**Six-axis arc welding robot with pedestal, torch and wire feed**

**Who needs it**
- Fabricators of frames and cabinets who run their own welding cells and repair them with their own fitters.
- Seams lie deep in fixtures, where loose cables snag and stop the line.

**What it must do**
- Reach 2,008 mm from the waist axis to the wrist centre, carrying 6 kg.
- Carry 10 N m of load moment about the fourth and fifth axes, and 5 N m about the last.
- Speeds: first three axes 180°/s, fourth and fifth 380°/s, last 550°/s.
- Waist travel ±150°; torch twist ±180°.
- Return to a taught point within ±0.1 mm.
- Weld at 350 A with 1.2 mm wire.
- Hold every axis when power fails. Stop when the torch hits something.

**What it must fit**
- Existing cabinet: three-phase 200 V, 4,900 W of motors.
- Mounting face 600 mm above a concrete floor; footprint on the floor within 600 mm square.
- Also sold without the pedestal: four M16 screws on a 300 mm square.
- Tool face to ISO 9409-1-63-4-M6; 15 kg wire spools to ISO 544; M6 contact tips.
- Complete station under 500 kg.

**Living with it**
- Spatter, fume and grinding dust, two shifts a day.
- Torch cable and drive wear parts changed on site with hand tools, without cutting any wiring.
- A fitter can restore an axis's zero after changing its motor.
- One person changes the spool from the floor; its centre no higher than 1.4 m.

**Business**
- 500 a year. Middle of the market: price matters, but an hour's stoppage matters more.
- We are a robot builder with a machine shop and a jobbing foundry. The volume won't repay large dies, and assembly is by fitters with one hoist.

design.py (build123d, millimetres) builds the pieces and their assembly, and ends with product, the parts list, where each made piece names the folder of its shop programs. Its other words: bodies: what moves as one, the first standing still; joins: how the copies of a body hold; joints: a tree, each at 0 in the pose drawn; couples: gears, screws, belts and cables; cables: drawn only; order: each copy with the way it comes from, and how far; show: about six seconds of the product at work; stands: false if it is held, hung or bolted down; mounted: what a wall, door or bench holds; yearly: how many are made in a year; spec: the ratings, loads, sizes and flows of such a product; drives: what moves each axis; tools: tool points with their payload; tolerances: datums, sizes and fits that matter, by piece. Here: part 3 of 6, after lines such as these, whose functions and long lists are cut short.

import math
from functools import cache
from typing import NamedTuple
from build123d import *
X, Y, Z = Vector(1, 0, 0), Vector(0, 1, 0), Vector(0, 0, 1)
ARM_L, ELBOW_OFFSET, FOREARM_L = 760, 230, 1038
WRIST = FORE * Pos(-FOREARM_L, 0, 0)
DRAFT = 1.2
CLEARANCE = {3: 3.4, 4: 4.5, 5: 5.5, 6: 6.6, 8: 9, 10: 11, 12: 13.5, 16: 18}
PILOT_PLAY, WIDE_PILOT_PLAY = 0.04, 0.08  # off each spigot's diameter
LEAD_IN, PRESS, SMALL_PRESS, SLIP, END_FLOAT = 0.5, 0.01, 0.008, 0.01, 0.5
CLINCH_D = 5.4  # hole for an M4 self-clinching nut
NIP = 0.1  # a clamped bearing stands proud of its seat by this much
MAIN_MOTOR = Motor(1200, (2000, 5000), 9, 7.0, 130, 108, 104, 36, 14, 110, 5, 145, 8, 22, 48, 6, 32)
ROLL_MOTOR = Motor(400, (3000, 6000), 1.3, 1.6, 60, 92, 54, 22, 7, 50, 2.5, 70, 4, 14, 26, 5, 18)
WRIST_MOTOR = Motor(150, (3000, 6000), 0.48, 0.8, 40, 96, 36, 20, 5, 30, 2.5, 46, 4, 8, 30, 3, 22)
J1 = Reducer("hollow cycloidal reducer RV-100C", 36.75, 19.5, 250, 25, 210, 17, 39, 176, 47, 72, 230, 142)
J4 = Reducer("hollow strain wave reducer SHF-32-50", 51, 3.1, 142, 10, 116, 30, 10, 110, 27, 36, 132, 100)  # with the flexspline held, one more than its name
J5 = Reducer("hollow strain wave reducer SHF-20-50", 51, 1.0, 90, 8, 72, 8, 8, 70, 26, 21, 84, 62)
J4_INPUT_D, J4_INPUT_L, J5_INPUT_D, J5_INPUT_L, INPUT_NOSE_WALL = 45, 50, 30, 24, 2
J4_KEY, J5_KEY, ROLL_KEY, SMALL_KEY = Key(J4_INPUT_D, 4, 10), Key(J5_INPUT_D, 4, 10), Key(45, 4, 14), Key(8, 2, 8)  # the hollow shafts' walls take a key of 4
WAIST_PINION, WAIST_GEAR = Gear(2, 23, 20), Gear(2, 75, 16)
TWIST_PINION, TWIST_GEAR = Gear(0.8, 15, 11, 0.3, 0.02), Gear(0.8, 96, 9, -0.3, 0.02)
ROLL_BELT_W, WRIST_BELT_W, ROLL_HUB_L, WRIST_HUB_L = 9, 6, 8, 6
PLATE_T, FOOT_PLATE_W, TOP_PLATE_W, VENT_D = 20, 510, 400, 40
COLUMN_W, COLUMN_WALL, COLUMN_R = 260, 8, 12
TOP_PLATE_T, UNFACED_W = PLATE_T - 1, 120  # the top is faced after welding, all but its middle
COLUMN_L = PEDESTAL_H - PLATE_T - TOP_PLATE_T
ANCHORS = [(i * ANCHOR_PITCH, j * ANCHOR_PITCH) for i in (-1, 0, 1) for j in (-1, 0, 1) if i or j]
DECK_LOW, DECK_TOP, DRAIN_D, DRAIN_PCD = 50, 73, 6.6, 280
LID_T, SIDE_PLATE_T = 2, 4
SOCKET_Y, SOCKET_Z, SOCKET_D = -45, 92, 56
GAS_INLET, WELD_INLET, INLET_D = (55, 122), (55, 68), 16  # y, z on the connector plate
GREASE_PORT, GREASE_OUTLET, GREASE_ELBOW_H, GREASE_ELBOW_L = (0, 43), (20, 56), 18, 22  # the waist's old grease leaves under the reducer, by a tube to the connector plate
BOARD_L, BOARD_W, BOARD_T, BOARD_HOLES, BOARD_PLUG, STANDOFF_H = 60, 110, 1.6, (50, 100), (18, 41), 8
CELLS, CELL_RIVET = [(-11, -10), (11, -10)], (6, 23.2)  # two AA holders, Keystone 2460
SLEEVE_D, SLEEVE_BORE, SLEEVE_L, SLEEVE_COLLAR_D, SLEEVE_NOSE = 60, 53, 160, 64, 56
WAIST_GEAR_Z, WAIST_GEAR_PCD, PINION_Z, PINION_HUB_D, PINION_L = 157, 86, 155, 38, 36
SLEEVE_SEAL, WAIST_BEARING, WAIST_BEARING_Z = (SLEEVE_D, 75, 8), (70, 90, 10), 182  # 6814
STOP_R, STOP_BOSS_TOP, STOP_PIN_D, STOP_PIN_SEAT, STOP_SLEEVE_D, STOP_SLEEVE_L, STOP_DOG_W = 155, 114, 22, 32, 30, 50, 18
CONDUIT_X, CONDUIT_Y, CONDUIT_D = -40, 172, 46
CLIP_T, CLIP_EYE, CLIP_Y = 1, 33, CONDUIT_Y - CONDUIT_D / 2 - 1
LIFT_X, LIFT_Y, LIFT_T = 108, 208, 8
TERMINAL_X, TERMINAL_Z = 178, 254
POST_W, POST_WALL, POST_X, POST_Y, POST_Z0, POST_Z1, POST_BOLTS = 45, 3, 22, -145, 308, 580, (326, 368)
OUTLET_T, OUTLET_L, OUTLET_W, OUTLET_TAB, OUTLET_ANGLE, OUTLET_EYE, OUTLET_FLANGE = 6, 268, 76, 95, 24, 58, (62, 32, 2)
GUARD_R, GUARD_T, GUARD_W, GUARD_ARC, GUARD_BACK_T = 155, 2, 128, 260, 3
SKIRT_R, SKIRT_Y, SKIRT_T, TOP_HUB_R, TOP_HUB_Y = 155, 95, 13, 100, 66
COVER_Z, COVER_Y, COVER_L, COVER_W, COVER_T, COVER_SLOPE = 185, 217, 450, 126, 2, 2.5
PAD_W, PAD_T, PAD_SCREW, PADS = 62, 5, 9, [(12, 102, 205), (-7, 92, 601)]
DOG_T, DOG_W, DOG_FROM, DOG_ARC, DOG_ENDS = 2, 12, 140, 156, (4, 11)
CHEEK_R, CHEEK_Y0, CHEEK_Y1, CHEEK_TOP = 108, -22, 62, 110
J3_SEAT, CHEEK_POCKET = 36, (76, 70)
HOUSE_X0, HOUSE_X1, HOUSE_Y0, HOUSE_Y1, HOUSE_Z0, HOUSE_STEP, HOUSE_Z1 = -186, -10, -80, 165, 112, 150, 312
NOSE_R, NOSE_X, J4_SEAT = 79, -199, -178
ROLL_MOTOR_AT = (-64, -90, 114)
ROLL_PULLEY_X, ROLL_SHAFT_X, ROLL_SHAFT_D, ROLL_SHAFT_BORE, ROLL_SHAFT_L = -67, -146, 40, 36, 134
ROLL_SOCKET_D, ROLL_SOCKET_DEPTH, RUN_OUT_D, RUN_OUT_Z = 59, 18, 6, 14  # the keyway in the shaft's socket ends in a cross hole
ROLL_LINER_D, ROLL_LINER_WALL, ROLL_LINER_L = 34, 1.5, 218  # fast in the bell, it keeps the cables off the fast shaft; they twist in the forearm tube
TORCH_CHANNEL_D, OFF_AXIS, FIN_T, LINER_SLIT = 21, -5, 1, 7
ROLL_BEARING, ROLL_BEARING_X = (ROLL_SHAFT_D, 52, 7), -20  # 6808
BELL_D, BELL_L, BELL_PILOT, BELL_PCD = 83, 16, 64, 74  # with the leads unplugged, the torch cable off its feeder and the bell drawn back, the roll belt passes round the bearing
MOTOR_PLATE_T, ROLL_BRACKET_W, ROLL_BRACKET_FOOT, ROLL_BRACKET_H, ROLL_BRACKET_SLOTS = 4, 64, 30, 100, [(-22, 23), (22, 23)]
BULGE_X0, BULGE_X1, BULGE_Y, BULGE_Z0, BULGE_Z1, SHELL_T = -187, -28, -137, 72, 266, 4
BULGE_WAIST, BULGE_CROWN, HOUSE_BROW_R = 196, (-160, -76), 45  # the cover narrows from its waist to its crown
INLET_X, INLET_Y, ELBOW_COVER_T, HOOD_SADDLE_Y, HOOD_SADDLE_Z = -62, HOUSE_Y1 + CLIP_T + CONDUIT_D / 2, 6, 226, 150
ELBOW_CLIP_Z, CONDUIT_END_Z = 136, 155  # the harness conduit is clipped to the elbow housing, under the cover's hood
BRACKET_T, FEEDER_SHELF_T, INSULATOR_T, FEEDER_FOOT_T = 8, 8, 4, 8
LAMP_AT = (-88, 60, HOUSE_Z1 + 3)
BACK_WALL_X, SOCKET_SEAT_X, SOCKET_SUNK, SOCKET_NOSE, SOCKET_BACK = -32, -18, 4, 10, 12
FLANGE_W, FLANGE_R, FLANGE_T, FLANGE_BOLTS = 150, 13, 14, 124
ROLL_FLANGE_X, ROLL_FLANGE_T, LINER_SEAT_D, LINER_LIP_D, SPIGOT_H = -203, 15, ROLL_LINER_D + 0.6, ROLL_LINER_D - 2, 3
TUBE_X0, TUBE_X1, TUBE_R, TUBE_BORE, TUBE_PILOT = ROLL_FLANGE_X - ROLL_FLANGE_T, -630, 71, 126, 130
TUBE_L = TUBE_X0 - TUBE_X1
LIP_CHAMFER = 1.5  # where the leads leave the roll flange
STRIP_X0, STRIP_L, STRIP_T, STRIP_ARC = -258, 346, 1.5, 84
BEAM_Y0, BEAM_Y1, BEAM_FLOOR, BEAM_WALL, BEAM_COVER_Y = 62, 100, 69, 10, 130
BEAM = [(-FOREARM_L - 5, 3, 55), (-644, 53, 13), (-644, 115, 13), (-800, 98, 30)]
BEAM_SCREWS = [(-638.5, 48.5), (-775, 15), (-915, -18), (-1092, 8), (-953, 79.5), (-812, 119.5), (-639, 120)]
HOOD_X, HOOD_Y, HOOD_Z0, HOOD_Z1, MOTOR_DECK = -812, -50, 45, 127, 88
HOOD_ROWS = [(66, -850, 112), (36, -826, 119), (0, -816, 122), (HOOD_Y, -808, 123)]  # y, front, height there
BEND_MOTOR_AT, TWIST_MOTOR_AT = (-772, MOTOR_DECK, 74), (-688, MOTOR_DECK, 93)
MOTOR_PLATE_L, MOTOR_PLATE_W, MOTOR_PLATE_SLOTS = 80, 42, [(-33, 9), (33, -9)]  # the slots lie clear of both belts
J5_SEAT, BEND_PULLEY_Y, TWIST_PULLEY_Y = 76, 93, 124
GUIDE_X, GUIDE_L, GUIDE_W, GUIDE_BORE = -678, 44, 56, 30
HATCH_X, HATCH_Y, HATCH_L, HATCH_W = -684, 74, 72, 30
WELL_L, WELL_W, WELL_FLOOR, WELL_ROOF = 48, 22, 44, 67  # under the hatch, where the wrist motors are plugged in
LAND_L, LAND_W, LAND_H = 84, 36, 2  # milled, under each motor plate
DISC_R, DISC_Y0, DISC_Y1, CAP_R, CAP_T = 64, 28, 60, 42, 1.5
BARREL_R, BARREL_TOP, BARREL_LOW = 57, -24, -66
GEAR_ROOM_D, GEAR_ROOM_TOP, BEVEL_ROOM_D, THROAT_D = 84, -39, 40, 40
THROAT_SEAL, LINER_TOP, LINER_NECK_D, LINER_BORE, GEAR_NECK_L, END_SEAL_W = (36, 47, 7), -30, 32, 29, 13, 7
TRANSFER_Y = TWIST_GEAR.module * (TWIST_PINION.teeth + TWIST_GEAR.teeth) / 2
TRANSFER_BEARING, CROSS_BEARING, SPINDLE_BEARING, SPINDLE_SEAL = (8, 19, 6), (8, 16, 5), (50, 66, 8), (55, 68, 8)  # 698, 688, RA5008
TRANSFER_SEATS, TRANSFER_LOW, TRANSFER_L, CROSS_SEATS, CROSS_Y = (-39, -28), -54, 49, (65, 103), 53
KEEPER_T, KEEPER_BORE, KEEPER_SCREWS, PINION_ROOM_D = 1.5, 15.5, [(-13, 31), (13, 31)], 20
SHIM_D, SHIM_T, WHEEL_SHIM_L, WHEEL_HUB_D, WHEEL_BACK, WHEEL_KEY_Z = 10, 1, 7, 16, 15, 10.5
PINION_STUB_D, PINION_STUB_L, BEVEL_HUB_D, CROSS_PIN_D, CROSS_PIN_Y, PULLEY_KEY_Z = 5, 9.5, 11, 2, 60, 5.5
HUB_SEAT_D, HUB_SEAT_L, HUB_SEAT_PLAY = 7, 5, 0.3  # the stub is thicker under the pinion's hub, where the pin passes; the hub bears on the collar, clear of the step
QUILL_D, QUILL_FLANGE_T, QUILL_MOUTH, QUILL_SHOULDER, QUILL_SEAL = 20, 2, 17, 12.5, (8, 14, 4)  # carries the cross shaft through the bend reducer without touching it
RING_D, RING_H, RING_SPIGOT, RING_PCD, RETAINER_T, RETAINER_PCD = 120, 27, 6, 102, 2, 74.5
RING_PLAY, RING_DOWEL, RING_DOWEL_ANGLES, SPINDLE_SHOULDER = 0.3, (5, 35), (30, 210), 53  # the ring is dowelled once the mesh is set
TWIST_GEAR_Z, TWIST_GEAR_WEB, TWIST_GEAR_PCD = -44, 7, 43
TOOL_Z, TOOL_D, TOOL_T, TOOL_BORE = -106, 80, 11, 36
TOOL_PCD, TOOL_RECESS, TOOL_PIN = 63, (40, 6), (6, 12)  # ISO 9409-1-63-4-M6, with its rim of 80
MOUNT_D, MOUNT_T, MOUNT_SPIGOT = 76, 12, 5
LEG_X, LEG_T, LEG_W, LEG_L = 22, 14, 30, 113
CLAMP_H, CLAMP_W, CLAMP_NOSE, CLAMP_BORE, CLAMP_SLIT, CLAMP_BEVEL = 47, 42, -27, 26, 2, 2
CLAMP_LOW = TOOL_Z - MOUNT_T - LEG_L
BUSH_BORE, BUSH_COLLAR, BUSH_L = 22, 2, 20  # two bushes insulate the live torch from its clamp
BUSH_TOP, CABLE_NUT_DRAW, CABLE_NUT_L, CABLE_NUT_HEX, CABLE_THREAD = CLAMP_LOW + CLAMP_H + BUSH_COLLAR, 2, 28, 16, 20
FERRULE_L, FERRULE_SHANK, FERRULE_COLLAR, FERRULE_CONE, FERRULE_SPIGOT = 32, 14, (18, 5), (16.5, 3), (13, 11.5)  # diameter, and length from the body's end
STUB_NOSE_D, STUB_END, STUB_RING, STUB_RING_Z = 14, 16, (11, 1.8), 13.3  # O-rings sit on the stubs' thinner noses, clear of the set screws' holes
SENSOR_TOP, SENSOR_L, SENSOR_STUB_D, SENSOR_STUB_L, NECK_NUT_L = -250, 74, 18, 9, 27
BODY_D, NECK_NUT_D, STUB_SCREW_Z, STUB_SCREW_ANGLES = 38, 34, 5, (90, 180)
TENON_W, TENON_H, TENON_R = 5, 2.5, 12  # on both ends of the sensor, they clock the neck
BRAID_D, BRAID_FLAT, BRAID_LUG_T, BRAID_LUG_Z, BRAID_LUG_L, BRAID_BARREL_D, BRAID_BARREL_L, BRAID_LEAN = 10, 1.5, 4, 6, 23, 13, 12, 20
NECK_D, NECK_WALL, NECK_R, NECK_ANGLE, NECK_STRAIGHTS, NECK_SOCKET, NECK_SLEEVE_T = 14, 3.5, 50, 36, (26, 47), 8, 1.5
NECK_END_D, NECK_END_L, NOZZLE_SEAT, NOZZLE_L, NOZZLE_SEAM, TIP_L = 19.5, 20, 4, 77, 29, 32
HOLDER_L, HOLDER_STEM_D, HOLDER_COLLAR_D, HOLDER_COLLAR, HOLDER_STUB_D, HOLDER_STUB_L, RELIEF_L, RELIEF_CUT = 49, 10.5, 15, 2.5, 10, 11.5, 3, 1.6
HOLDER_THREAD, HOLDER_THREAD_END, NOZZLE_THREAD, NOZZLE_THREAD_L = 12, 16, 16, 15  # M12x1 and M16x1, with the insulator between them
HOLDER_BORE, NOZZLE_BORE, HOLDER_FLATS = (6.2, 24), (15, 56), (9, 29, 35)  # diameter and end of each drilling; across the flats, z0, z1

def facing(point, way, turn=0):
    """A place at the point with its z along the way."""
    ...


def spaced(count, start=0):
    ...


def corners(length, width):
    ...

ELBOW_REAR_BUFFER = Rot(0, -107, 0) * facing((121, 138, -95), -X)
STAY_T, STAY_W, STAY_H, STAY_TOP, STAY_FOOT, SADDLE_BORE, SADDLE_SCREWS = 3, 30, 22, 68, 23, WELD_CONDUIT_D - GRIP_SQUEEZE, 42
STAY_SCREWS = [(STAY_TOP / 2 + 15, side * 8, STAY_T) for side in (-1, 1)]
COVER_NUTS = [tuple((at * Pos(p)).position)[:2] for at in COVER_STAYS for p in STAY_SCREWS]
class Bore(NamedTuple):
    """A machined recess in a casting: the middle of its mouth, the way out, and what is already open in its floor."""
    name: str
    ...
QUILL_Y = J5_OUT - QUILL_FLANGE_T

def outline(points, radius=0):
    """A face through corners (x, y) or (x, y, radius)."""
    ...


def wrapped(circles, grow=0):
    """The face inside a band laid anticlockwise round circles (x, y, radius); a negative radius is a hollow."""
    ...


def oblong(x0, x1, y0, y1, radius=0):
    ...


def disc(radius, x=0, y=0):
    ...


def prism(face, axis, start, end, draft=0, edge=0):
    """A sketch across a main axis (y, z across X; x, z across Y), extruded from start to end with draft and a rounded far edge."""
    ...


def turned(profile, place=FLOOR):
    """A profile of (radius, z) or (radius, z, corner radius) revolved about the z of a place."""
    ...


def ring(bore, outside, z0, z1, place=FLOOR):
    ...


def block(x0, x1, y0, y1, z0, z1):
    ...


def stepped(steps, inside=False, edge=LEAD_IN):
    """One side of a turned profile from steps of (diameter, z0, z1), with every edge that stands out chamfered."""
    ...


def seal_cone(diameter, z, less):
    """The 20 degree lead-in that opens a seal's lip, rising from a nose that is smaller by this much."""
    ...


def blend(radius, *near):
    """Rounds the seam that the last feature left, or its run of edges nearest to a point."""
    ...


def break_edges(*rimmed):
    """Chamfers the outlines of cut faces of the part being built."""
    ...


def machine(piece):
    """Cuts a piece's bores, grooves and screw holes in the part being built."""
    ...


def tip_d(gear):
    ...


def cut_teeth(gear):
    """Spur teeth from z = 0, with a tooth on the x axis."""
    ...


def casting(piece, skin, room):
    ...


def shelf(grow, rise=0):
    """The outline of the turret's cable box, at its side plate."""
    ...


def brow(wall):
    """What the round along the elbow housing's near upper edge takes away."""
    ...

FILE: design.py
@cache
def elbow_housing_skin():
    cheek = wrapped([(0, 0, CHEEK_R), (86, CHEEK_TOP - 14, 18), (-165, 150, 19), (-165, 104, 20)])
    with BuildPart() as part:
        add(prism(cheek, Y, 0, CHEEK_Y1, DRAFT, 6))
        add(prism(cheek, Y, 0, CHEEK_Y0, DRAFT, 4))
        add(block(HOUSE_X1 - 12, 150, -50, 100, CHEEK_TOP, 200), mode=Mode.SUBTRACT)  # seat of the feeder bracket
        add(prism(oblong(HOUSE_X0, HOUSE_X1 - 3, HOUSE_Z0, HOUSE_Z1, 16), Y, 0, HOUSE_Y1, DRAFT))
        add(prism(oblong(HOUSE_X0, HOUSE_X1 - 3, HOUSE_Z0, HOUSE_Z1, 16), Y, 0, HOUSE_Y0, DRAFT, 5))
        add(brow(0), mode=Mode.SUBTRACT)
        add(block(-250, 150, -100, CHEEK_Y0, 0, HOUSE_STEP), mode=Mode.SUBTRACT)  # step for the roll motor
        add(prism(disc(NOSE_R, 0, ELBOW_OFFSET), X, HOUSE_X0 + 14, NOSE_X, edge=2))
        blend(3)
        add(prism(disc(42, 0, ELBOW_OFFSET), X, HOUSE_X1 - 10, HOUSE_X1))
        add(prism(oblong(-181, -106, 98, 161, 18), Z, HOUSE_Z0 + 14, 88, 6, 9))  # boss of the buffer
        blend(3)
        add(prism(disc(18, *LAMP_AT[:2]), Z, HOUSE_Z1 - 6, LAMP_AT[2], 10))
        blend(3)
        add(prism(outline([(-80, 0), (24, 0, 3), (24, -21, 10), (-66, -47)]), X, -20, 20).moved(ELBOW_REAR_BUFFER))  # lug of the rear buffer
        blend(8, HOUSE_X1, 138, 190)
    return part.part


@cache
def elbow_housing_room():
    with BuildPart() as part:
        add(prism(oblong(-158, -28, 162, 298, 12), Y, 100, HOUSE_Y0 + 12, edge=8))
        add(brow(12), mode=Mode.SUBTRACT)
        add(prism(oblong(-167, BACK_WALL_X, 131, 293, 14), Y, HOUSE_Y1 + 5, 78, edge=8))
        add(prism(oblong(-112, -35, 142, 190, 6), Y, HOUSE_Y0 - 5, -14))  # window for the belt and the leads
        add(prism(outline([(-168, 100), (-113, 6), (-96, 20), (-72, 66), (-34, 94), (-34, 176), (-152, 176), (-152, 150), (-168, 136)], 6), Y, -4, 49))  # hollow of the cheek
        add(prism(disc(15, *CHEEK_POCKET), Y, CHEEK_Y1 + 5, 0, 2, 6))
        add(prism(oblong(INLET_X - CLIP_EYE - 11, HOUSE_X1, HOUSE_Z0, ELBOW_CLIP_Z + 9, 6), Y, HOUSE_Y1 + 5, HOUSE_Y1 - 20, edge=4), mode=Mode.SUBTRACT)  # ledge of the harness clip
    return part.part


def make_elbow_housing():
    return casting("Elbow housing", elbow_housing_skin(), elbow_housing_room())

def bulge(wall):
    """The roll motor cover's body, less a wall."""
    x0, x1, low = BULGE_X0 + wall, BULGE_X1 - wall, BULGE_Z0 + wall
    section = outline([(0, low - 1), (0, BULGE_Z1 - wall + 2), (-90 + wall, BULGE_Z1 - wall, 18 - wall), (BULGE_Y + wall, 150, 60 - wall), (BULGE_Y + wall, low + 2, 30 - wall)])
    (left, top), (right, _) = ((x + 1.2 * (crown - edge), BULGE_WAIST + 1.2 * (BULGE_Z1 - BULGE_WAIST)) for x, edge, crown in zip((x0, x1), (BULGE_X0, BULGE_X1), BULGE_CROWN))
    with BuildPart() as part:
        add(prism(section, X, -250, 0))
        add(prism(outline([(x0, 0), (x1, 0), (x1, BULGE_WAIST, 40), (right, top), (left, top), (x0, BULGE_WAIST, 40)]), Y, CHEEK_Y0 + 10, -200, DRAFT), mode=Mode.INTERSECT)
        fillet([e for e in part.edges(Select.NEW) if e.center().Y < CHEEK_Y0], 14 - wall)
    return part.part


@cache
def roll_motor_cover_skin():
    with BuildPart() as part:
        add(bulge(0))
        add(prism(oblong(-156, -97, 56, BULGE_Z0 + 3, 6), Y, CHEEK_Y0, CHEEK_Y0 - 5, 3))
        add(block(-250, 0, CHEEK_Y0, 0, 0, 400), mode=Mode.SUBTRACT)
        add(block(-250, 0, HOUSE_Y0, 0, HOUSE_STEP - 1.5, 400), mode=Mode.SUBTRACT)
    return part.part


@cache
def roll_motor_cover_room():
    with BuildPart() as part:
        add(bulge(SHELL_T))
        add(block(-250, 0, -200, 0, 240, 400), mode=Mode.SUBTRACT)  # solid under the upper screws
        add(block(-250, -162, CHEEK_Y0 - SHELL_T, 0, 0, 85), mode=Mode.SUBTRACT)  # closes the corner that overhangs the cheek
        add(prism(oblong(-87, -76, CHEEK_Y0 - 22, CHEEK_Y0 + 10, 5), Z, BULGE_Z0 - 5, BULGE_Z0 + 12))  # notch for the elbow motor's leads
    return part.part


def make_roll_motor_cover():
    return casting("Roll motor cover", roll_motor_cover_skin(), roll_motor_cover_room())


def inlet_hood(wall, start):
    """The hood on the elbow cover that takes the harness conduit; its front flank flares over the clip's screw."""
    half = 30 - wall
    rows = [(start, 34, 33), (160, 33, 25), (205, 16, 14), (256, -22, 2)]  # z, crown, flare
    return Solid.make_loft([(Pos(INLET_X, INLET_Y + top - wall, z) * outline([(-half - flare, -80), (half + 2, -80), (half, 0, half - 2), (-half, 0, half - 2)])).outer_wire() for z, top, flare in rows])


def elbow_cover_outline():
    return oblong(HOUSE_X0 + 3, HOUSE_X1 - 6, HOUSE_Z0 + 3, HOUSE_Z1 - 3, 13)


@cache
def elbow_cover_skin():
    with BuildPart() as part:
        add(inlet_hood(0, 110))
        add(prism(oblong(-200, 0, 120, 300), Y, HOUSE_Y1 + 1, 250, 2), mode=Mode.INTERSECT)
        add(prism(elbow_cover_outline(), Y, HOUSE_Y1, HOUSE_Y1 + ELBOW_COVER_T, 3, 2))
        blend(2.5)
        add(prism(Pos(INLET_X, HOOD_SADDLE_Z) * centred(SADDLE_SCREWS + 15, 22, 6), Y, INLET_Y, HOOD_SADDLE_Y, 2, 1))  # pad of the welding conduit's saddle
    return part.part


@cache
def elbow_cover_room():
    r, low = CONDUIT_D / 2 + 1.5, HOUSE_Y1 - 5 - INLET_Y
    with BuildPart() as part:
        add(inlet_hood(5, 110))
        add(block(-200, 0, HOUSE_Y1 - 5, 250, ELBOW_CLIP_Z - 9, 242), mode=Mode.INTERSECT)
        add(prism(Pos(INLET_X, INLET_Y) * outline([(-r, low), (r, low), (r, r, r - 0.5), (-r, r, r - 0.5)]), Z, HOUSE_Z0, ELBOW_CLIP_Z))  # the mouth is open toward the housing, so the cover lifts off the conduit
    return part.part


def make_elbow_cover():
    return casting("Elbow cover", elbow_cover_skin(), elbow_cover_room())


def square_flange():
    return oblong(-FLANGE_W / 2, FLANGE_W / 2, -FLANGE_W / 2, FLANGE_W / 2, FLANGE_R)


@cache
def forearm_tube_skin():
    with BuildPart() as part:
        add(turned([(0, 1), (TUBE_R + 3.5, 1), (TUBE_R + 3.5, FLANGE_T), (TUBE_R, FLANGE_T, 3), (TUBE_R, TUBE_L - FLANGE_T, 3), (TUBE_R + 3.5, TUBE_L - FLANGE_T), (TUBE_R + 3.5, TUBE_L - 1), (0, TUBE_L - 1)], facing((0, 0, 0), X)))
        add(prism(square_flange(), X, 0, FLANGE_T))
        add(prism(square_flange(), X, TUBE_L - FLANGE_T, TUBE_L))
        add(prism(outline([(10, 70), (70, 70), (62, 122, 10), (34, 122, 10)]), X, TUBE_L - FLANGE_T, TUBE_L))  # ear with its gusset
        add(prism(outline([(TUBE_L - 75, 50), (TUBE_L - 5, 50), (TUBE_L - 5, 118), (TUBE_L - 60, 84, 8)]), Y, 38, 50))
    return part.part


@cache
def forearm_tube_room():
    middle = STRIP_X0 - STRIP_L / 2 - TUBE_X1
    with BuildPart() as part:
        add(prism(disc(TUBE_BORE / 2), X, -5, TUBE_L + 5))
        add([prism(oblong(middle + x - 45, middle + x + 45, -22, 22, 18), Y, 40, TUBE_R + 5) for x in (-85, 85)])  # hand holes for the wrist leads
    return part.part


def make_forearm_tube():
    return casting("Forearm tube", forearm_tube_skin(), forearm_tube_room())


def motor_hood():
    """Over the wrist motors; its front runs out into the beam."""
    with BuildPart() as part:
        loft([Plane.XZ.offset(-y) * wrapped([(front + 20, HOOD_Z0 + 20, 20), (TUBE_X1 - 21, HOOD_Z0 + 18, 18), (TUBE_X1 - 21, HOOD_Z1 - 18, 18), (HOOD_X + 46, HOOD_Z1 - 30, 30), (front + 20, brow - 20, 20)],
                                            (y - BEAM_Y0) / 45) for y, front, brow in HOOD_ROWS])
        fillet(part.faces().sort_by(Axis.Y)[0].edges(), 13)
    return part.part


@cache
def wrist_beam_skin():
    with BuildPart() as part:
        add(prism(disc(70), X, TUBE_X1 - 1, -790))
        add(prism(outline([(-650, -80), (-676, 10, 90), (-788, 66), (-788, 90), (-850, 90), (-850, -80)]), Z, -90, 90), mode=Mode.SUBTRACT)  # the scoop opens toward the cable
        add(prism(square_flange(), X, TUBE_X1, TUBE_X1 - FLANGE_T))
        blend(4)
        add(prism(disc(58), X, TUBE_X1 + 5, -800), mode=Mode.SUBTRACT)
        add(prism(wrapped(BEAM), Y, BEAM_Y0 + 6, BEAM_Y1, DRAFT))
        add(prism(wrapped(BEAM), Y, BEAM_Y0 + 6, BEAM_Y0, DRAFT, 4))
        add(motor_hood())
        add(prism(oblong(HATCH_X - WELL_L / 2 - 7, TUBE_X1 - 1, -24, HOOD_Z0 + 6, 5), Y, 64, WELL_FLOOR - 6, DRAFT))  # walls of the plug well
        add(prism(oblong(GUIDE_X - 12, GUIDE_X + 12, -28, 28, 5), Y, 60, GUIDE_W / 2, DRAFT))
        add(prism(oblong(HATCH_X - HATCH_L / 2, TUBE_X1 - 6, -HATCH_W / 2, 36, 5), Y, 60, HATCH_Y, DRAFT))
    return part.part


@cache
def wrist_beam_room(stock=0):
    with BuildPart() as part:
        add(prism(wrapped(BEAM, -BEAM_WALL), Y, BEAM_FLOOR, BEAM_Y1 + 5))
        add(prism(disc(J5.flange_d / 2 + 2, -FOREARM_L, 0), Y, BEAM_FLOOR, BEAM_Y1 + 5))
        add(block(HOOD_X - 6, -600, 0, MOTOR_DECK - LAND_H, -50, 150), mode=Mode.SUBTRACT)  # deck of the wrist motors
        add([prism(Pos(x, z) * centred(LAND_L, LAND_W, 6), Y, BEAM_FLOOR, MOTOR_DECK + stock) for x, _, z in (BEND_MOTOR_AT, TWIST_MOTOR_AT)], mode=Mode.SUBTRACT)
        add(prism(disc(52, -FOREARM_L, 0), Y, 0, J5_SEAT + 3), mode=Mode.SUBTRACT)
        add(prism(outline([(HOOD_X + 13, HOOD_Z0 + 7, 11), (-655, HOOD_Z0 + 7), (-655, HOOD_Z1 - 9), (HOOD_X + 13, HOOD_Z1 - 9, 36)], 10), Y, MOTOR_DECK - 12, HOOD_Y + 7, edge=9))
        add([prism(oblong(x - 24, x + 28, z - 21.5, z + 21.5, 3), Y, 60, BEAM_Y1 - 5) for x, _, z in (BEND_MOTOR_AT, TWIST_MOTOR_AT)])
        add(prism(Pos(HATCH_X, 0) * centred(WELL_L, WELL_W, 3), Y, WELL_FLOOR, HATCH_Y + 5))
        add(prism(oblong(HATCH_X - WELL_L / 2 + 3, HATCH_X + WELL_L / 2 - 5, WELL_FLOOR + 2, WELL_ROOF, 4), Z, 0, HOOD_Z0 + 12))  # the motors' plugs come down this shaft
        add(prism(oblong(WELL_FLOOR, WELL_FLOOR + 16, -WELL_W / 2, WELL_W / 2, 1.5), X, HATCH_X, TUBE_X1 + 6))  # the harness's socket slides in from the tube along this slot
    return part.part


def make_wrist_beam():
    return casting("Wrist beam", wrist_beam_skin(), wrist_beam_room())


@cache
def beam_cover_skin():
    with BuildPart() as part:
        add(prism(wrapped(BEAM, -0.7), Y, BEAM_Y1, BEAM_COVER_Y, 14, 4))
        add(prism(outline([(-790, 36), (-643, 56), (-643, 116), (-790, 116)], 10), Y, BEAM_COVER_Y - 3, BEAM_COVER_Y + 6, 15, 4))  # raised name panel
        add([turned([(0, 0), (5.5, 0), (8, 40), (0, 40)], facing((x, BEAM_Y1 + 6, z), Y)) for x, z in BEAM_SCREWS], mode=Mode.SUBTRACT)
    return part.part


@cache
def beam_cover_room():
    with BuildPart() as part:
        add(prism(wrapped(BEAM, 0.5 - SHELL_T), Y, BEAM_Y1 - 5, BEAM_COVER_Y - SHELL_T, 14, 1.5))
        add(prism(outline([(-786, 40), (-656, 58), (-656, 112), (-786, 112)], 6), Y, BEAM_COVER_Y - 8, BEAM_COVER_Y + 2, 15))
        add([turned([(0, -12), (9, -12), (12, 40), (0, 40)], facing((x, BEAM_Y1 + 6, z), Y)) for x, z in BEAM_SCREWS], mode=Mode.SUBTRACT)
    return part.part


def make_beam_cover():
    return casting("Beam cover", beam_cover_skin(), beam_cover_room())


@cache
def wrist_housing_skin():
    with BuildPart() as part:
        add(turned([(0, DISC_Y0), (CAP_R + 3, DISC_Y0), (DISC_R, 42, 14), (DISC_R, DISC_Y1), (0, DISC_Y1)], facing((0, 0, 0), Y, 90)))
        add(turned([(0, BARREL_LOW), (BARREL_R, BARREL_LOW), (BARREL_R, -48), (BARREL_R - 2, -46), (BARREL_R - 3, BARREL_TOP, 5), (0, BARREL_TOP)]))
        blend(3, 0, DISC_Y0, BARREL_TOP)
    return part.part


@cache
def wrist_housing_room():
    return turned([(0, BARREL_TOP - 6), (THROAT_D / 2 - 3, BARREL_TOP - 6), (THROAT_D / 2 + 6, BARREL_TOP + 1), (0, BARREL_TOP + 1)])  # flare for the torch cable


def make_wrist_housing():
    return casting("Wrist housing", wrist_housing_skin(), wrist_housing_room())


# ---------------------------------------------------------------- turned pieces: outside and inside profiles, z rising
WAIST_SHOULDER = WAIST_BEARING_Z - WAIST_GEAR_Z
WAIST_GEAR_L = WAIST_SHOULDER + WAIST_BEARING[2]
SPINDLE_L = TWIST_GEAR_Z - TWIST_GEAR_WEB - TOOL_Z
WAIST_JOURNAL, ROLL_JOURNAL = WAIST_BEARING[0] + PRESS, ROLL_BEARING[0] + PRESS  # ground, k5; all outer rings slide into their seats
CROSS_JOURNAL, TRANSFER_JOURNAL = CROSS_BEARING[0] + SMALL_PRESS, TRANSFER_BEARING[0] + SMALL_PRESS  # ground, m5
ROLL_SEAT = (ROLL_KEY.shaft_d - 0.02, ROLL_PULLEY_X - ROLL_SHAFT_X, ROLL_PULLEY_X - ROLL_SHAFT_X + ROLL_HUB_L + ROLL_BELT_W + 4)  # of the pulley: diameter, z0, z1
LINER_L, LINER_NECK = LINER_TOP - TOOL_Z - MOUNT_SPIGOT - 0.5, LINER_TOP - TWIST_GEAR_Z + TWIST_GEAR_WEB + 0.3  # shut in between the twist gear and the torch mount
QUILL_FRONT, QUILL_REAR = (y - QUILL_Y for y in CROSS_SEATS)
QUILL_STEP = QUILL_FRONT + CROSS_BEARING[2]
QUILL_SEAL_FLOOR = QUILL_STEP + 1 + QUILL_SEAL[2]  # the gap before the lip is packed with grease
QUILL_L, CROSS_L = QUILL_REAR + CROSS_BEARING[2], TWIST_PULLEY_Y - CROSS_Y
CROSS_COLLAR, CROSS_STEP, CROSS_SHANK = CROSS_SEATS[0] - SHIM_T - CROSS_Y, CROSS_SEATS[0] + CROSS_BEARING[2] - CROSS_Y, CROSS_BEARING[0] - 0.02
STUB_STEP = PINION_STUB_L - HUB_SEAT_L
SPINDLE_STEP = TWIST_GEAR_Z - TWIST_GEAR_WEB - BARREL_LOW - RING_SPIGOT + SPINDLE_BEARING[2]
RING_STEP = SPINDLE_BEARING[2] - RING_SPIGOT
BODY_HEAD, BODY_THREAD = CLAMP_LOW - BUSH_COLLAR - SENSOR_TOP, 16
BODY_SHOULDER = BUSH_TOP - SENSOR_TOP - 1
BODY_L = BODY_SHOULDER + BODY_THREAD
FERRULE_AT = WRIST * Pos(0, 0, SENSOR_TOP + BODY_L)
NUT_SHOULDER = SENSOR_TOP + BODY_L + FERRULE_COLLAR[1] - BUSH_TOP - CABLE_NUT_DRAW
CABLE_SOCKET = [(FERRULE_SPIGOT[0] / 2, BODY_L - FERRULE_SPIGOT[1] - 1), (FERRULE_SPIGOT[0] / 2, BODY_L - FERRULE_CONE[1]), (FERRULE_CONE[0] / 2, BODY_L)]
STUB_SOCKET = [(SENSOR_STUB_D / 2 + LEAD_IN, 0), (SENSOR_STUB_D / 2, LEAD_IN), (SENSOR_STUB_D / 2, SENSOR_STUB_L + 0.5),
               (STUB_NOSE_D / 2 + 0.6, SENSOR_STUB_L + 0.5), (STUB_NOSE_D / 2, SENSOR_STUB_L + 2), (STUB_NOSE_D / 2, STUB_END + 0.5)]  # its taper leads the O-ring in
PROFILES = {
    "Cable sleeve": (stepped([(SLEEVE_D + 0.05, 0, DECK_TOP - DECK_LOW), (SLEEVE_COLLAR_D, DECK_TOP - DECK_LOW, 28), (SLEEVE_D, 28, SLEEVE_L)])[:-2]
                     + [(r, SLEEVE_L - z) for r, z in seal_cone(SLEEVE_D, 0, SLEEVE_D - SLEEVE_NOSE)[::-1]], stepped([(SLEEVE_BORE, 0, SLEEVE_L)], True)),
    "Stop pin": (stepped([(STOP_PIN_D + 0.04, -STOP_PIN_SEAT, STOP_SLEEVE_L + 2)], edge=1), []),
    "Waist gear": (stepped([(tip_d(WAIST_GEAR), 0, WAIST_GEAR.width), (75, WAIST_GEAR.width, WAIST_SHOULDER), (WAIST_JOURNAL, WAIST_SHOULDER, WAIST_GEAR_L)]), stepped([(J1.bore, 0, 9), (SLEEVE_D + 2, 9, WAIST_GEAR_L)], True)),
    "Waist pinion": (stepped([(tip_d(WAIST_PINION), 0, WAIST_PINION.width), (PINION_HUB_D, WAIST_PINION.width, PINION_L)]), stepped([(MAIN_MOTOR.shaft_d, 0, PINION_L)], True)),
    "Roll shaft": (stepped([(ROLL_SOCKET_D, 0, ROLL_SOCKET_DEPTH + 6), (ROLL_KEY.shaft_d + 3, ROLL_SOCKET_DEPTH + 6, ROLL_SEAT[1]), ROLL_SEAT, (ROLL_JOURNAL, ROLL_SEAT[2], ROLL_SHAFT_L)]),
                   stepped([(J4_INPUT_D, 0, ROLL_SOCKET_DEPTH), (ROLL_SHAFT_BORE, ROLL_SOCKET_DEPTH, ROLL_SHAFT_L)], True)),
    "Cable bell": (stepped([(BELL_PILOT - PILOT_PLAY, ROLL_BEARING_X - HOUSE_X1, 0), (BELL_D, 0, 5), (48, 5, BELL_L)]), stepped([(ROLL_BEARING[1] + 0.02, ROLL_BEARING_X - HOUSE_X1, -1), (ROLL_LINER_D - 0.2, -1, BELL_L - 2), (LINER_LIP_D, BELL_L - 2, BELL_L)], True, 1)),
    "Quill": (stepped([(J5.out_d - PILOT_PLAY, 0, QUILL_FLANGE_T), (QUILL_D, QUILL_FLANGE_T, QUILL_L)], edge=0.3),
              [(QUILL_MOUTH / 2, 0), (QUILL_MOUTH / 2, QUILL_FRONT - 1.5), (CROSS_BEARING[1] / 2, QUILL_FRONT)]
              + stepped([(CROSS_BEARING[1], QUILL_FRONT, QUILL_STEP), (QUILL_SEAL[1], QUILL_STEP, QUILL_SEAL_FLOOR), (QUILL_SHOULDER, QUILL_SEAL_FLOOR, QUILL_REAR), (CROSS_BEARING[1], QUILL_REAR, QUILL_L)], True, 0.3)[2:]),
    "Cross shaft": (stepped([(PINION_STUB_D, 0, STUB_STEP), (HUB_SEAT_D, STUB_STEP, PINION_STUB_L), (SHIM_D, PINION_STUB_L, CROSS_COLLAR), (CROSS_JOURNAL, CROSS_COLLAR, CROSS_STEP), (CROSS_SHANK, CROSS_STEP, CROSS_L)], edge=0.3)[:-2]
                    + [(r, CROSS_L - z) for r, z in seal_cone(CROSS_SHANK, 0, 1)[::-1]], []),
    "Transfer shaft": (stepped([(tip_d(TWIST_PINION), 0, TWIST_PINION.width), (SHIM_D, TWIST_PINION.width, 15), (TRANSFER_JOURNAL, 15, TRANSFER_L)], edge=0.3), []),
    "Bearing spacer": (stepped([(TRANSFER_BEARING[1] - 0.1, 0, 5)], edge=0.2), stepped([(16, 0, 5)], True, 0)),
    "Twist gear": (seal_cone(THROAT_SEAL[0], -GEAR_NECK_L, 2.2) + stepped([(THROAT_SEAL[0], -GEAR_NECK_L, 0), (tip_d(TWIST_GEAR), 0, TWIST_GEAR.width), (SPINDLE_SHOULDER + 1, TWIST_GEAR.width, 16)], edge=0.3)[2:],
                   stepped([(LINER_NECK_D + 0.2, -GEAR_NECK_L, TWIST_GEAR_WEB), (SPINDLE_BEARING[0], TWIST_GEAR_WEB, 16)], True, 0.3)),
    "Twist spindle": (stepped([(SPINDLE_BEARING[0], NIP, SPINDLE_STEP)])[:2] + [(SPINDLE_BEARING[0] / 2, SPINDLE_STEP)] + seal_cone(SPINDLE_SEAL[0], SPINDLE_STEP, SPINDLE_SEAL[0] - SPINDLE_SHOULDER)
                      + stepped([(SPINDLE_SEAL[0], SPINDLE_STEP, SPINDLE_L - TOOL_T), (TOOL_D, SPINDLE_L - TOOL_T, SPINDLE_L)])[2:],
                      stepped([(TOOL_BORE, NIP, SPINDLE_L - TOOL_RECESS[1]), (TOOL_RECESS[0], SPINDLE_L - TOOL_RECESS[1], SPINDLE_L)], True)),
    "Spindle liner": (stepped([(LINER_NECK_D, 0, LINER_NECK), (TOOL_BORE + 0.08, LINER_NECK, LINER_L)]), stepped([(LINER_BORE, 0, LINER_L)], True, 0.7)),
    "Bearing ring": (stepped([(GEAR_ROOM_D - RING_PLAY, NIP - RING_SPIGOT, 0), (RING_D, 0, RING_H)], edge=1), stepped([(SPINDLE_BEARING[1], NIP - RING_SPIGOT, RING_STEP), (61, RING_STEP, RING_H - SPINDLE_SEAL[2]), (SPINDLE_SEAL[1], RING_H - SPINDLE_SEAL[2], RING_H)], True)),
    "Torch mount": (stepped([(TOOL_RECESS[0] - PILOT_PLAY, -MOUNT_SPIGOT, 0), (MOUNT_D, 0, MOUNT_T)]), stepped([(30, -MOUNT_SPIGOT, MOUNT_T)], True)),
    "Torch body": (stepped([(BODY_D, 0, BODY_HEAD), (BUSH_BORE - PILOT_PLAY, BODY_HEAD, BODY_SHOULDER), (17.7, BODY_SHOULDER, BODY_SHOULDER + 4), (CABLE_THREAD, BODY_SHOULDER + 4, BODY_L)], edge=1),
                   STUB_SOCKET + stepped([(10, STUB_END + 0.5, CABLE_SOCKET[0][1])], True, 0) + CABLE_SOCKET),
    "Torch bush": (stepped([(40, -BUSH_COLLAR, 0), (CLAMP_BORE - PILOT_PLAY, 0, BUSH_L)], edge=0.3), stepped([(BUSH_BORE, -BUSH_COLLAR, BUSH_L)], True)),
    "Neck nut": (stepped([(NECK_NUT_D, 0, NECK_NUT_L)], edge=1), STUB_SOCKET + stepped([(8, STUB_END + 0.5, NECK_NUT_L - NECK_SOCKET), (NECK_D + 0.1, NECK_NUT_L - NECK_SOCKET, NECK_NUT_L)], True, 0)),
    "Neck end": (stepped([(NECK_END_D, 0, NECK_END_L)]), stepped([(NECK_D + 0.1, 0, NECK_SOCKET), (HOLDER_STUB_D, NECK_SOCKET, NECK_END_L)], True, 0)),
    "Tip holder": (stepped([(HOLDER_STUB_D, -HOLDER_STUB_L, -RELIEF_L), (HOLDER_STUB_D - RELIEF_CUT, -RELIEF_L, 0), (HOLDER_COLLAR_D, 0, HOLDER_COLLAR), (HOLDER_THREAD - RELIEF_CUT, HOLDER_COLLAR, HOLDER_COLLAR + RELIEF_L),
                            (HOLDER_THREAD, HOLDER_COLLAR + RELIEF_L, HOLDER_THREAD_END), (HOLDER_STEM_D, HOLDER_THREAD_END, HOLDER_L)], edge=0.25),
                   stepped([(HOLDER_BORE[0], -HOLDER_STUB_L, HOLDER_BORE[1]), (5, HOLDER_BORE[1] + 0.2, HOLDER_L - 10), (6, HOLDER_L - 10, HOLDER_L)], True, 0)),
    "Gas nozzle": ([(9, 0), (9.5, 0.5), (9.5, NOZZLE_SEAM), (9, NOZZLE_SEAM + 0.5), (9, NOZZLE_L - 18), (7.5, NOZZLE_L)],
                   stepped([(NOZZLE_THREAD, 0, NOZZLE_THREAD_L), (NOZZLE_BORE[0], NOZZLE_THREAD_L, NOZZLE_BORE[1]), (13, NOZZLE_BORE[1] + 0.4, NOZZLE_L)], True, 0)),
}
TURNED_SEATS = {
    "Quill": [Bore("seat", (0, 0, z), -Z, *CROSS_BEARING[1:]) for z in (QUILL_FRONT, QUILL_REAR)],
    "Bearing ring": [Bore("seat", (0, 0, -RING_SPIGOT), -Z, *SPINDLE_BEARING[1:])],
    "Twist spindle": [Bore("tool pilot", (0, 0, SPINDLE_L), Z, *TOOL_RECESS), Bore("dowel", (-TOOL_PCD / 2, 0, SPINDLE_L), Z, TOOL_PIN[0], TOOL_PIN[1] / 2)],
}
KEYSEATS = {"Cross shaft": (SMALL_KEY, CROSS_L - PULLEY_KEY_Z), "Transfer shaft": (SMALL_KEY, -TRANSFER_LOW - WHEEL_KEY_Z), "Roll shaft": (ROLL_KEY, ROLL_SEAT[1] + 1.5 + ROLL_KEY.length / 2)}  # key, z of its middle
SENSOR_SOCKETS = {"Torch body": (BODY_D, -1), "Neck nut": (NECK_NUT_D, 1)}  # diameter, and the side along y that has the flat for the braid
BRAID_FLAT_L, TENON_SLOT = 2 * BRAID_LUG_Z + 1, TENON_H + 0.5


def parallel_key(key, middle=0):
    with BuildPart() as part:
        with BuildSketch(Plane.YZ.offset(key.floor)):
            with Locations((0, middle)):
                SlotOverall(key.length, key.width, rotation=90)
        extrude(amount=key.width)
    return part.part


def keyway(key, z0, z1):
    return block(0, key.keyway, -key.width / 2, key.width / 2, z0, z1)


def keyed(hub, key):
    box = hub.bounding_box()
    with BuildPart() as part:
        add(hub)
        add(keyway(key, box.min.Z, box.max.Z), mode=Mode.SUBTRACT)
    return part.part


def lathe_piece(piece, gear=None):
    outside, inside = PROFILES[piece]
    with BuildPart() as part:
        add(turned(outside + (inside or [(0, outside[0][1]), (0, outside[-1][1])])[::-1]))
        if piece in KEYSEATS:
            add(parallel_key(*KEYSEATS[piece]), mode=Mode.SUBTRACT)
        if piece in SENSOR_SOCKETS:
            d, side = SENSOR_SOCKETS[piece]
            add([block(d / 2 - BRAID_FLAT, d, -d, d, 0, BRAID_FLAT_L).rotate(Axis.Z, 90 * side), block(0, d, -TENON_W / 2, TENON_W / 2, 0, TENON_SLOT)], mode=Mode.SUBTRACT)
        if gear:
            cut_teeth(gear)
        machine(piece)
    return part.part


def make_cable_sleeve():
    return lathe_piece("Cable sleeve")


def make_stop_pin():
    return lathe_piece("Stop pin")


def make_waist_gear():
    return lathe_piece("Waist gear", WAIST_GEAR)


def make_waist_pinion():
    return keyed(lathe_piece("Waist pinion", WAIST_PINION), MAIN_MOTOR.key)


def make_roll_shaft():
    with BuildPart() as part:
        add(lathe_piece("Roll shaft"))
        add(keyway(J4_KEY, 0, RUN_OUT_Z), mode=Mode.SUBTRACT)
    return part.part


def roll_liner_section():
    r, channel = ROLL_LINER_D / 2, TORCH_CHANNEL_D / 2
    with BuildSketch() as channels:
        Circle(r - ROLL_LINER_WALL)
        add(disc(channel + FIN_T, OFF_AXIS), mode=Mode.SUBTRACT)
        fillet(channels.vertices().filter_by(lambda v: abs(v.Y) > 1), 1)
        add([disc(channel, OFF_AXIS), oblong(0, channel, -LINER_SLIT / 2, LINER_SLIT / 2)])
    return (disc(r) - channels.sketch).face()


def make_roll_liner():
    section = roll_liner_section()
    with BuildPart() as part:
        extrude(section, ROLL_LINER_L)
    return part.part


def make_cable_bell():
    return lathe_piece("Cable bell")


def make_quill():
    return lathe_piece("Quill")


def make_cross_shaft():
    return lathe_piece("Cross shaft")


def make_transfer_shaft():
    return lathe_piece("Transfer shaft", TWIST_PINION)


def make_bearing_spacer():
    return lathe_piece("Bearing spacer")


def make_twist_gear():
    return lathe_piece("Twist gear", TWIST_GEAR)


def make_twist_spindle():
    return lathe_piece("Twist spindle")


def make_spindle_liner():
    return lathe_piece("Spindle liner")


def make_bearing_ring():
    return lathe_piece("Bearing ring")


def make_torch_mount():
    return lathe_piece("Torch mount")


def make_torch_body():
    return lathe_piece("Torch body")


def make_torch_bush():
    return lathe_piece("Torch bush")


def make_neck_nut():
    return lathe_piece("Neck nut")


def make_neck_end():
    return lathe_piece("Neck end")


def make_tip_holder():
    across, z0, z1 = HOLDER_FLATS
    with BuildPart() as part:
        add(lathe_piece("Tip holder"))
        add([block(across / 2, across, -across, across, z0, z1).rotate(Axis.Z, a) for a in spaced(2)], mode=Mode.SUBTRACT)
    return part.part


def make_gas_nozzle():
    return lathe_piece("Gas nozzle")


def neck_tube(outside, wall, short):
    """A tube along the swan neck that stops short of both its ends."""
    with BuildPart() as part:
        with BuildLine(Plane.XZ):
            first = Line((0, short), (0, NECK_STRAIGHTS[0]))
            bend = JernArc(first @ 1, first % 1, NECK_R, -NECK_ANGLE)
            Line(bend @ 1, bend @ 1 + (bend % 1) * (NECK_STRAIGHTS[1] - short))
        with BuildSketch(Plane.XY.offset(short)):
            Circle(outside / 2)
            Circle(outside / 2 - wall, mode=Mode.SUBTRACT)
        sweep()
    return part.part


def make_torch_neck():
    return neck_tube(NECK_D, NECK_WALL, 0)


# ---------------------------------------------------------------- milled pieces
ROLL_RECESS = ROLL_FLANGE_X - J4_SEAT + J4.out_end

def make_roll_flange():
    with BuildPart() as part:
        extrude(square_flange(), ROLL_FLANGE_T)
        add(ring(0, TUBE_PILOT - WIDE_PILOT_PLAY, 0, ROLL_FLANGE_T + SPIGOT_H))
        chamfer(part.edges().sort_by(Axis.Z)[-1], LEAD_IN)
        add(turned([(0, 0), (J4.out_d / 2 + LEAD_IN, 0), (J4.out_d / 2, LEAD_IN), (J4.out_d / 2, ROLL_RECESS), (0, ROLL_RECESS)]), mode=Mode.SUBTRACT)
        add(ring(0, LINER_SEAT_D, 0, ROLL_FLANGE_T), mode=Mode.SUBTRACT)
        chamfer(part.edges(Select.NEW), LEAD_IN)
        Hole(LINER_LIP_D / 2)
        chamfer(part.edges(Select.NEW).sort_by(Axis.Z)[-1], LIP_CHAMFER)
        machine("Roll flange")
    return part.part


def guide_outline():
    return oblong(-GUIDE_W / 2, GUIDE_W / 2, -GUIDE_W / 2, GUIDE_W / 2, 1.5)


def make_cable_guide():
    with BuildPart() as part:
        extrude(guide_outline(), GUIDE_L)
        Hole(GUIDE_BORE / 2)
        chamfer(part.edges().filter_by(GeomType.CIRCLE).sort_by(SortBy.RADIUS)[-2:], 2)
        machine("Cable guide")
    return part.part


def make_torch_leg():
    with BuildPart() as part:
        extrude(oblong(-LEG_W / 2, LEG_W / 2, 0, LEG_L), LEG_T)
        machine("Torch leg")
    return part.part


def clamp_outline():
    half, heel = CLAMP_W / 2, (CLAMP_W - LEG_W) / 2
    side = [(LEG_X, half - heel), (LEG_X - heel, half), (CLAMP_NOSE + CLAMP_BEVEL, half), (CLAMP_NOSE, half - 2 * CLAMP_BEVEL)]
    return outline(side + [(x, -y) for x, y in side[::-1]])


def make_torch_clamp():
    with BuildPart() as part:
        extrude(clamp_outline(), CLAMP_H)
        Hole(CLAMP_BORE / 2)
        chamfer(part.edges().filter_by(GeomType.CIRCLE).sort_by(SortBy.RADIUS)[-2:], LEAD_IN)
        add(block(CLAMP_NOSE, 0, -CLAMP_SLIT / 2, CLAMP_SLIT / 2, 0, CLAMP_H), mode=Mode.SUBTRACT)
        machine("Torch clamp")
    return part.part


# ---------------------------------------------------------------- tube, plate and sheet
def box_tube(width, wall, radius, length):
    with BuildPart() as part:
        with BuildSketch():
            RectangleRounded(width, width, radius)
            RectangleRounded(width - 2 * wall, width - 2 * wall, radius - wall, mode=Mode.SUBTRACT)
        extrude(amount=length)
    return part.part


def make_pedestal_column():
    return box_tube(COLUMN_W, COLUMN_WALL, COLUMN_R, COLUMN_L)


def make_spool_post():
    with BuildPart() as part:
        add(box_tube(POST_W, POST_WALL, POST_WALL + 1, POST_Z1 - POST_Z0))
        machine("Spool post")
    return part.part


def plate(piece, face, thickness, holes=(), broken=False):
    """A flat piece with its screw holes, and further holes of (diameter, x, y). One that is too long to tumble has its outline broken."""
    with BuildPart() as part:
        extrude(face, thickness)
        if broken:
            break_edges(*part.faces().filter_by(Plane.XY))
        for d, x, y in holes:
            with Locations((x, y)):
                Hole(d / 2)
        machine(piece)
    return part.part


def centred(length, width, radius):
    return outline(corners(length, width), radius)


def make_pedestal_foot():
    return plate("Pedestal foot", centred(FOOT_PLATE_W, FOOT_PLATE_W, 5), PLATE_T, [(15, x, y) for x, y in ANCHORS], broken=True)


def make_pedestal_top():
    with BuildPart() as part:
        extrude(centred(TOP_PLATE_W, TOP_PLATE_W, 5), TOP_PLATE_T)
        break_edges(*part.faces().filter_by(Plane.XY))
        extrude(centred(UNFACED_W, UNFACED_W, 0), PLATE_T)
        Hole(VENT_D / 2)
        machine("Pedestal top")
    return part.part


def make_box_lid():
    return plate("Box lid", centred(110, 222, 8), LID_T, [(4.2, x, y) for x, y in corners(*BOARD_HOLES)])


def make_battery_board():
    return plate("Battery board", centred(BOARD_L, BOARD_W, 0), BOARD_T, [(2.6, x + s * CELL_RIVET[0], y + s * CELL_RIVET[1]) for x, y in CELLS for s in (-1, 1)])


def make_connector_plate():
    return plate("Connector plate", oblong(-110, 110, 20, 186, 6), SIDE_PLATE_T, [(SOCKET_D + 1, SOCKET_Y, SOCKET_Z), *[(INLET_D + 0.5, *spot) for spot in (GAS_INLET, WELD_INLET, GREASE_OUTLET)]])


def make_turret_side_plate():
    return plate("Turret side plate", shelf(0), SIDE_PLATE_T, [(INLET_D + 0.5, TERMINAL_X, TERMINAL_Z)], broken=True)


def make_harness_cover():
    return plate("Harness cover", centred(COVER_W - 2, COVER_L - 2, 7), COVER_T, [(CLINCH_D, x, y) for x, y in COVER_NUTS], broken=True)


def make_arm_pad():
    return plate("Arm pad", centred(PAD_W, PAD_W, 16), PAD_T, [(5, s, s) for s in (-PAD_SCREW, PAD_SCREW)])


def make_feeder_bracket():
    return plate("Feeder bracket", oblong(20, 320, -20, 60, 8), BRACKET_T)


def make_feeder_shelf():
    return plate("Feeder shelf", outline([(135, -25), (205, -80), (450, -80), (450, 38), (135, 38)], 6), FEEDER_SHELF_T, broken=True)


def make_feeder_insulator():
    return plate("Feeder insulator", outline([(212, -78), (458, -78), (458, 36), (232, 36), (232, -25), (212, -25)], 4), INSULATOR_T)


def make_beam_hatch():
    return plate("Beam hatch", centred(HATCH_L, HATCH_W, 5), LID_T)


def make_bearing_retainer():
    return plate("Bearing retainer", disc(GEAR_ROOM_D / 2 - 0.5), RETAINER_T, [(61, 0, 0)])


def make_bearing_keeper():
    bar = outline([(-18, 26.5), (18, 26.5), (18, 36), (9, 40), (-9, 40), (-18, 36)], 2)
    return plate("Bearing keeper", (bar + disc(PINION_ROOM_D / 2 - 0.3, 0, TRANSFER_Y)).face(), KEEPER_T, [(KEEPER_BORE, 0, TRANSFER_Y)])


def make_guard_back():
    return plate("Guard back", disc(GUARD_R + GUARD_T), GUARD_BACK_T)


def make_wrist_cap():
    with BuildPart() as part:
        add(plate("Wrist cap", disc(CAP_R), CAP_T))
        split(bisect_by=Plane.XZ.offset(-BARREL_TOP - 3.5), keep=Keep.BOTTOM)
    return part.part


def make_wrist_motor_plate():
    with BuildPart() as part:
        with BuildSketch():
            RectangleRounded(MOTOR_PLATE_L, MOTOR_PLATE_W, 3)
            Circle(WRIST_MOTOR.pilot_d / 2 + 0.15, mode=Mode.SUBTRACT)
            with PolarLocations(WRIST_MOTOR.pcd / 2, 2, 45):
                Circle(WRIST_MOTOR.screw / 2, mode=Mode.SUBTRACT)
            with Locations(*MOTOR_PLATE_SLOTS):  # slots to tension the belt
                SlotOverall(8, CLEARANCE[4], mode=Mode.SUBTRACT)
        extrude(amount=MOTOR_PLATE_T)
    return part.part


def rolled(piece, radius, thickness, width, arc):
    """A strip rolled about z, with its middle on the x axis."""
    with BuildPart() as part:
        with BuildSketch(Plane.XZ.rotated((0, 0, -arc / 2))):
            with Locations((radius + thickness / 2, 0)):
                Rectangle(thickness, width)
        revolve(axis=Axis.Z, revolution_arc=arc)
        machine(piece)
    return part.part


def make_limit_dog():
    return rolled("Limit dog", SKIRT_R, DOG_T, DOG_W, DOG_ARC)


def make_tube_cover():
    return rolled("Tube cover", TUBE_R, STRIP_T, STRIP_L, STRIP_ARC)


def make_guard_band():
    return rolled("Guard band", GUARD_R, GUARD_T, GUARD_W, GUARD_ARC)


def angle_section(start, end, height, t):
    """Sheet lying from start to end, bent up at the end to a height, with an inside radius of one and a half thicknesses."""
    return outline([(start, 0), (end, 0, 2.5 * t), (end, height), (end - t, height), (end - t, t, 1.5 * t), (start, t)])


ROLL_BRACKET_END = CHEEK_Y0 - ROLL_MOTOR_AT[1]
LIFT_END, LIFT_H, LIFT_W = 44, 76, 76


def make_roll_motor_bracket():
    with BuildPart() as part:
        add(prism(angle_section(ROLL_BRACKET_END - ROLL_BRACKET_H, ROLL_BRACKET_END, ROLL_BRACKET_FOOT, MOTOR_PLATE_T), Y, -ROLL_BRACKET_W / 2, ROLL_BRACKET_W / 2))
        fillet(part.edges().filter_by(Axis.Z).group_by(Axis.X)[0], 8)
        Hole(ROLL_MOTOR.pilot_d / 2 + 0.15)
        with BuildSketch(Plane.YZ.offset(ROLL_BRACKET_END)):
            with Locations(*ROLL_BRACKET_SLOTS):  # slots to tension the belt
                SlotOverall(11, CLEARANCE[5])
        extrude(amount=-MOTOR_PLATE_T, mode=Mode.SUBTRACT)
        machine("Roll motor bracket")
    return part.part


def make_lifting_bracket():
    with BuildPart() as part:
        add(prism(angle_section(-31.5, LIFT_END, LIFT_H, LIFT_T), Y, -LIFT_W / 2, LIFT_W / 2))
        add(prism(oblong(-20, 20, 40, 64, 10), X, LIFT_END - LIFT_T, LIFT_END), mode=Mode.SUBTRACT)
        fillet(part.edges().filter_by(Axis.X).group_by(Axis.Z)[-1], 14)
        machine("Lifting bracket")
    return part.part


def make_outlet_arm():
    half = OUTLET_W / 2
    with BuildPart() as part:
        add(prism(angle_section(150, OUTLET_L, OUTLET_TAB, OUTLET_T), Y, -half, half))
        extrude(outline([(150, -half), (150, half), (-40, half + 8, 10), (-82, -55, 6), (-22, -82, 6), (30, -half, 20)]), OUTLET_T)
        add(prism(disc(INLET_D / 2 + 0.25, 0, OUTLET_EYE), X, OUTLET_L - OUTLET_T, OUTLET_L), mode=Mode.SUBTRACT)
        machine("Outlet arm")
    return part.part


def make_conduit_stay():
    t, x = STAY_T, STAY_TOP / 2
    section = outline([(-x, STAY_H), (-x, STAY_H - t), (x, STAY_H - t, t), (x, 0, 2 * t), (x + STAY_FOOT, 0), (x + STAY_FOOT, t), (x + t, t, t), (x + t, STAY_H, 2 * t)])
    with BuildPart() as part:
        add(prism(section, Y, -STAY_W / 2, STAY_W / 2))
        with Locations(*STAY_SCREWS):
            Hole(CLEARANCE[4] / 2)
        with GridLocations(SADDLE_SCREWS, 0, 2, 1):
            Hole(CLINCH_D / 2)
    return part.part
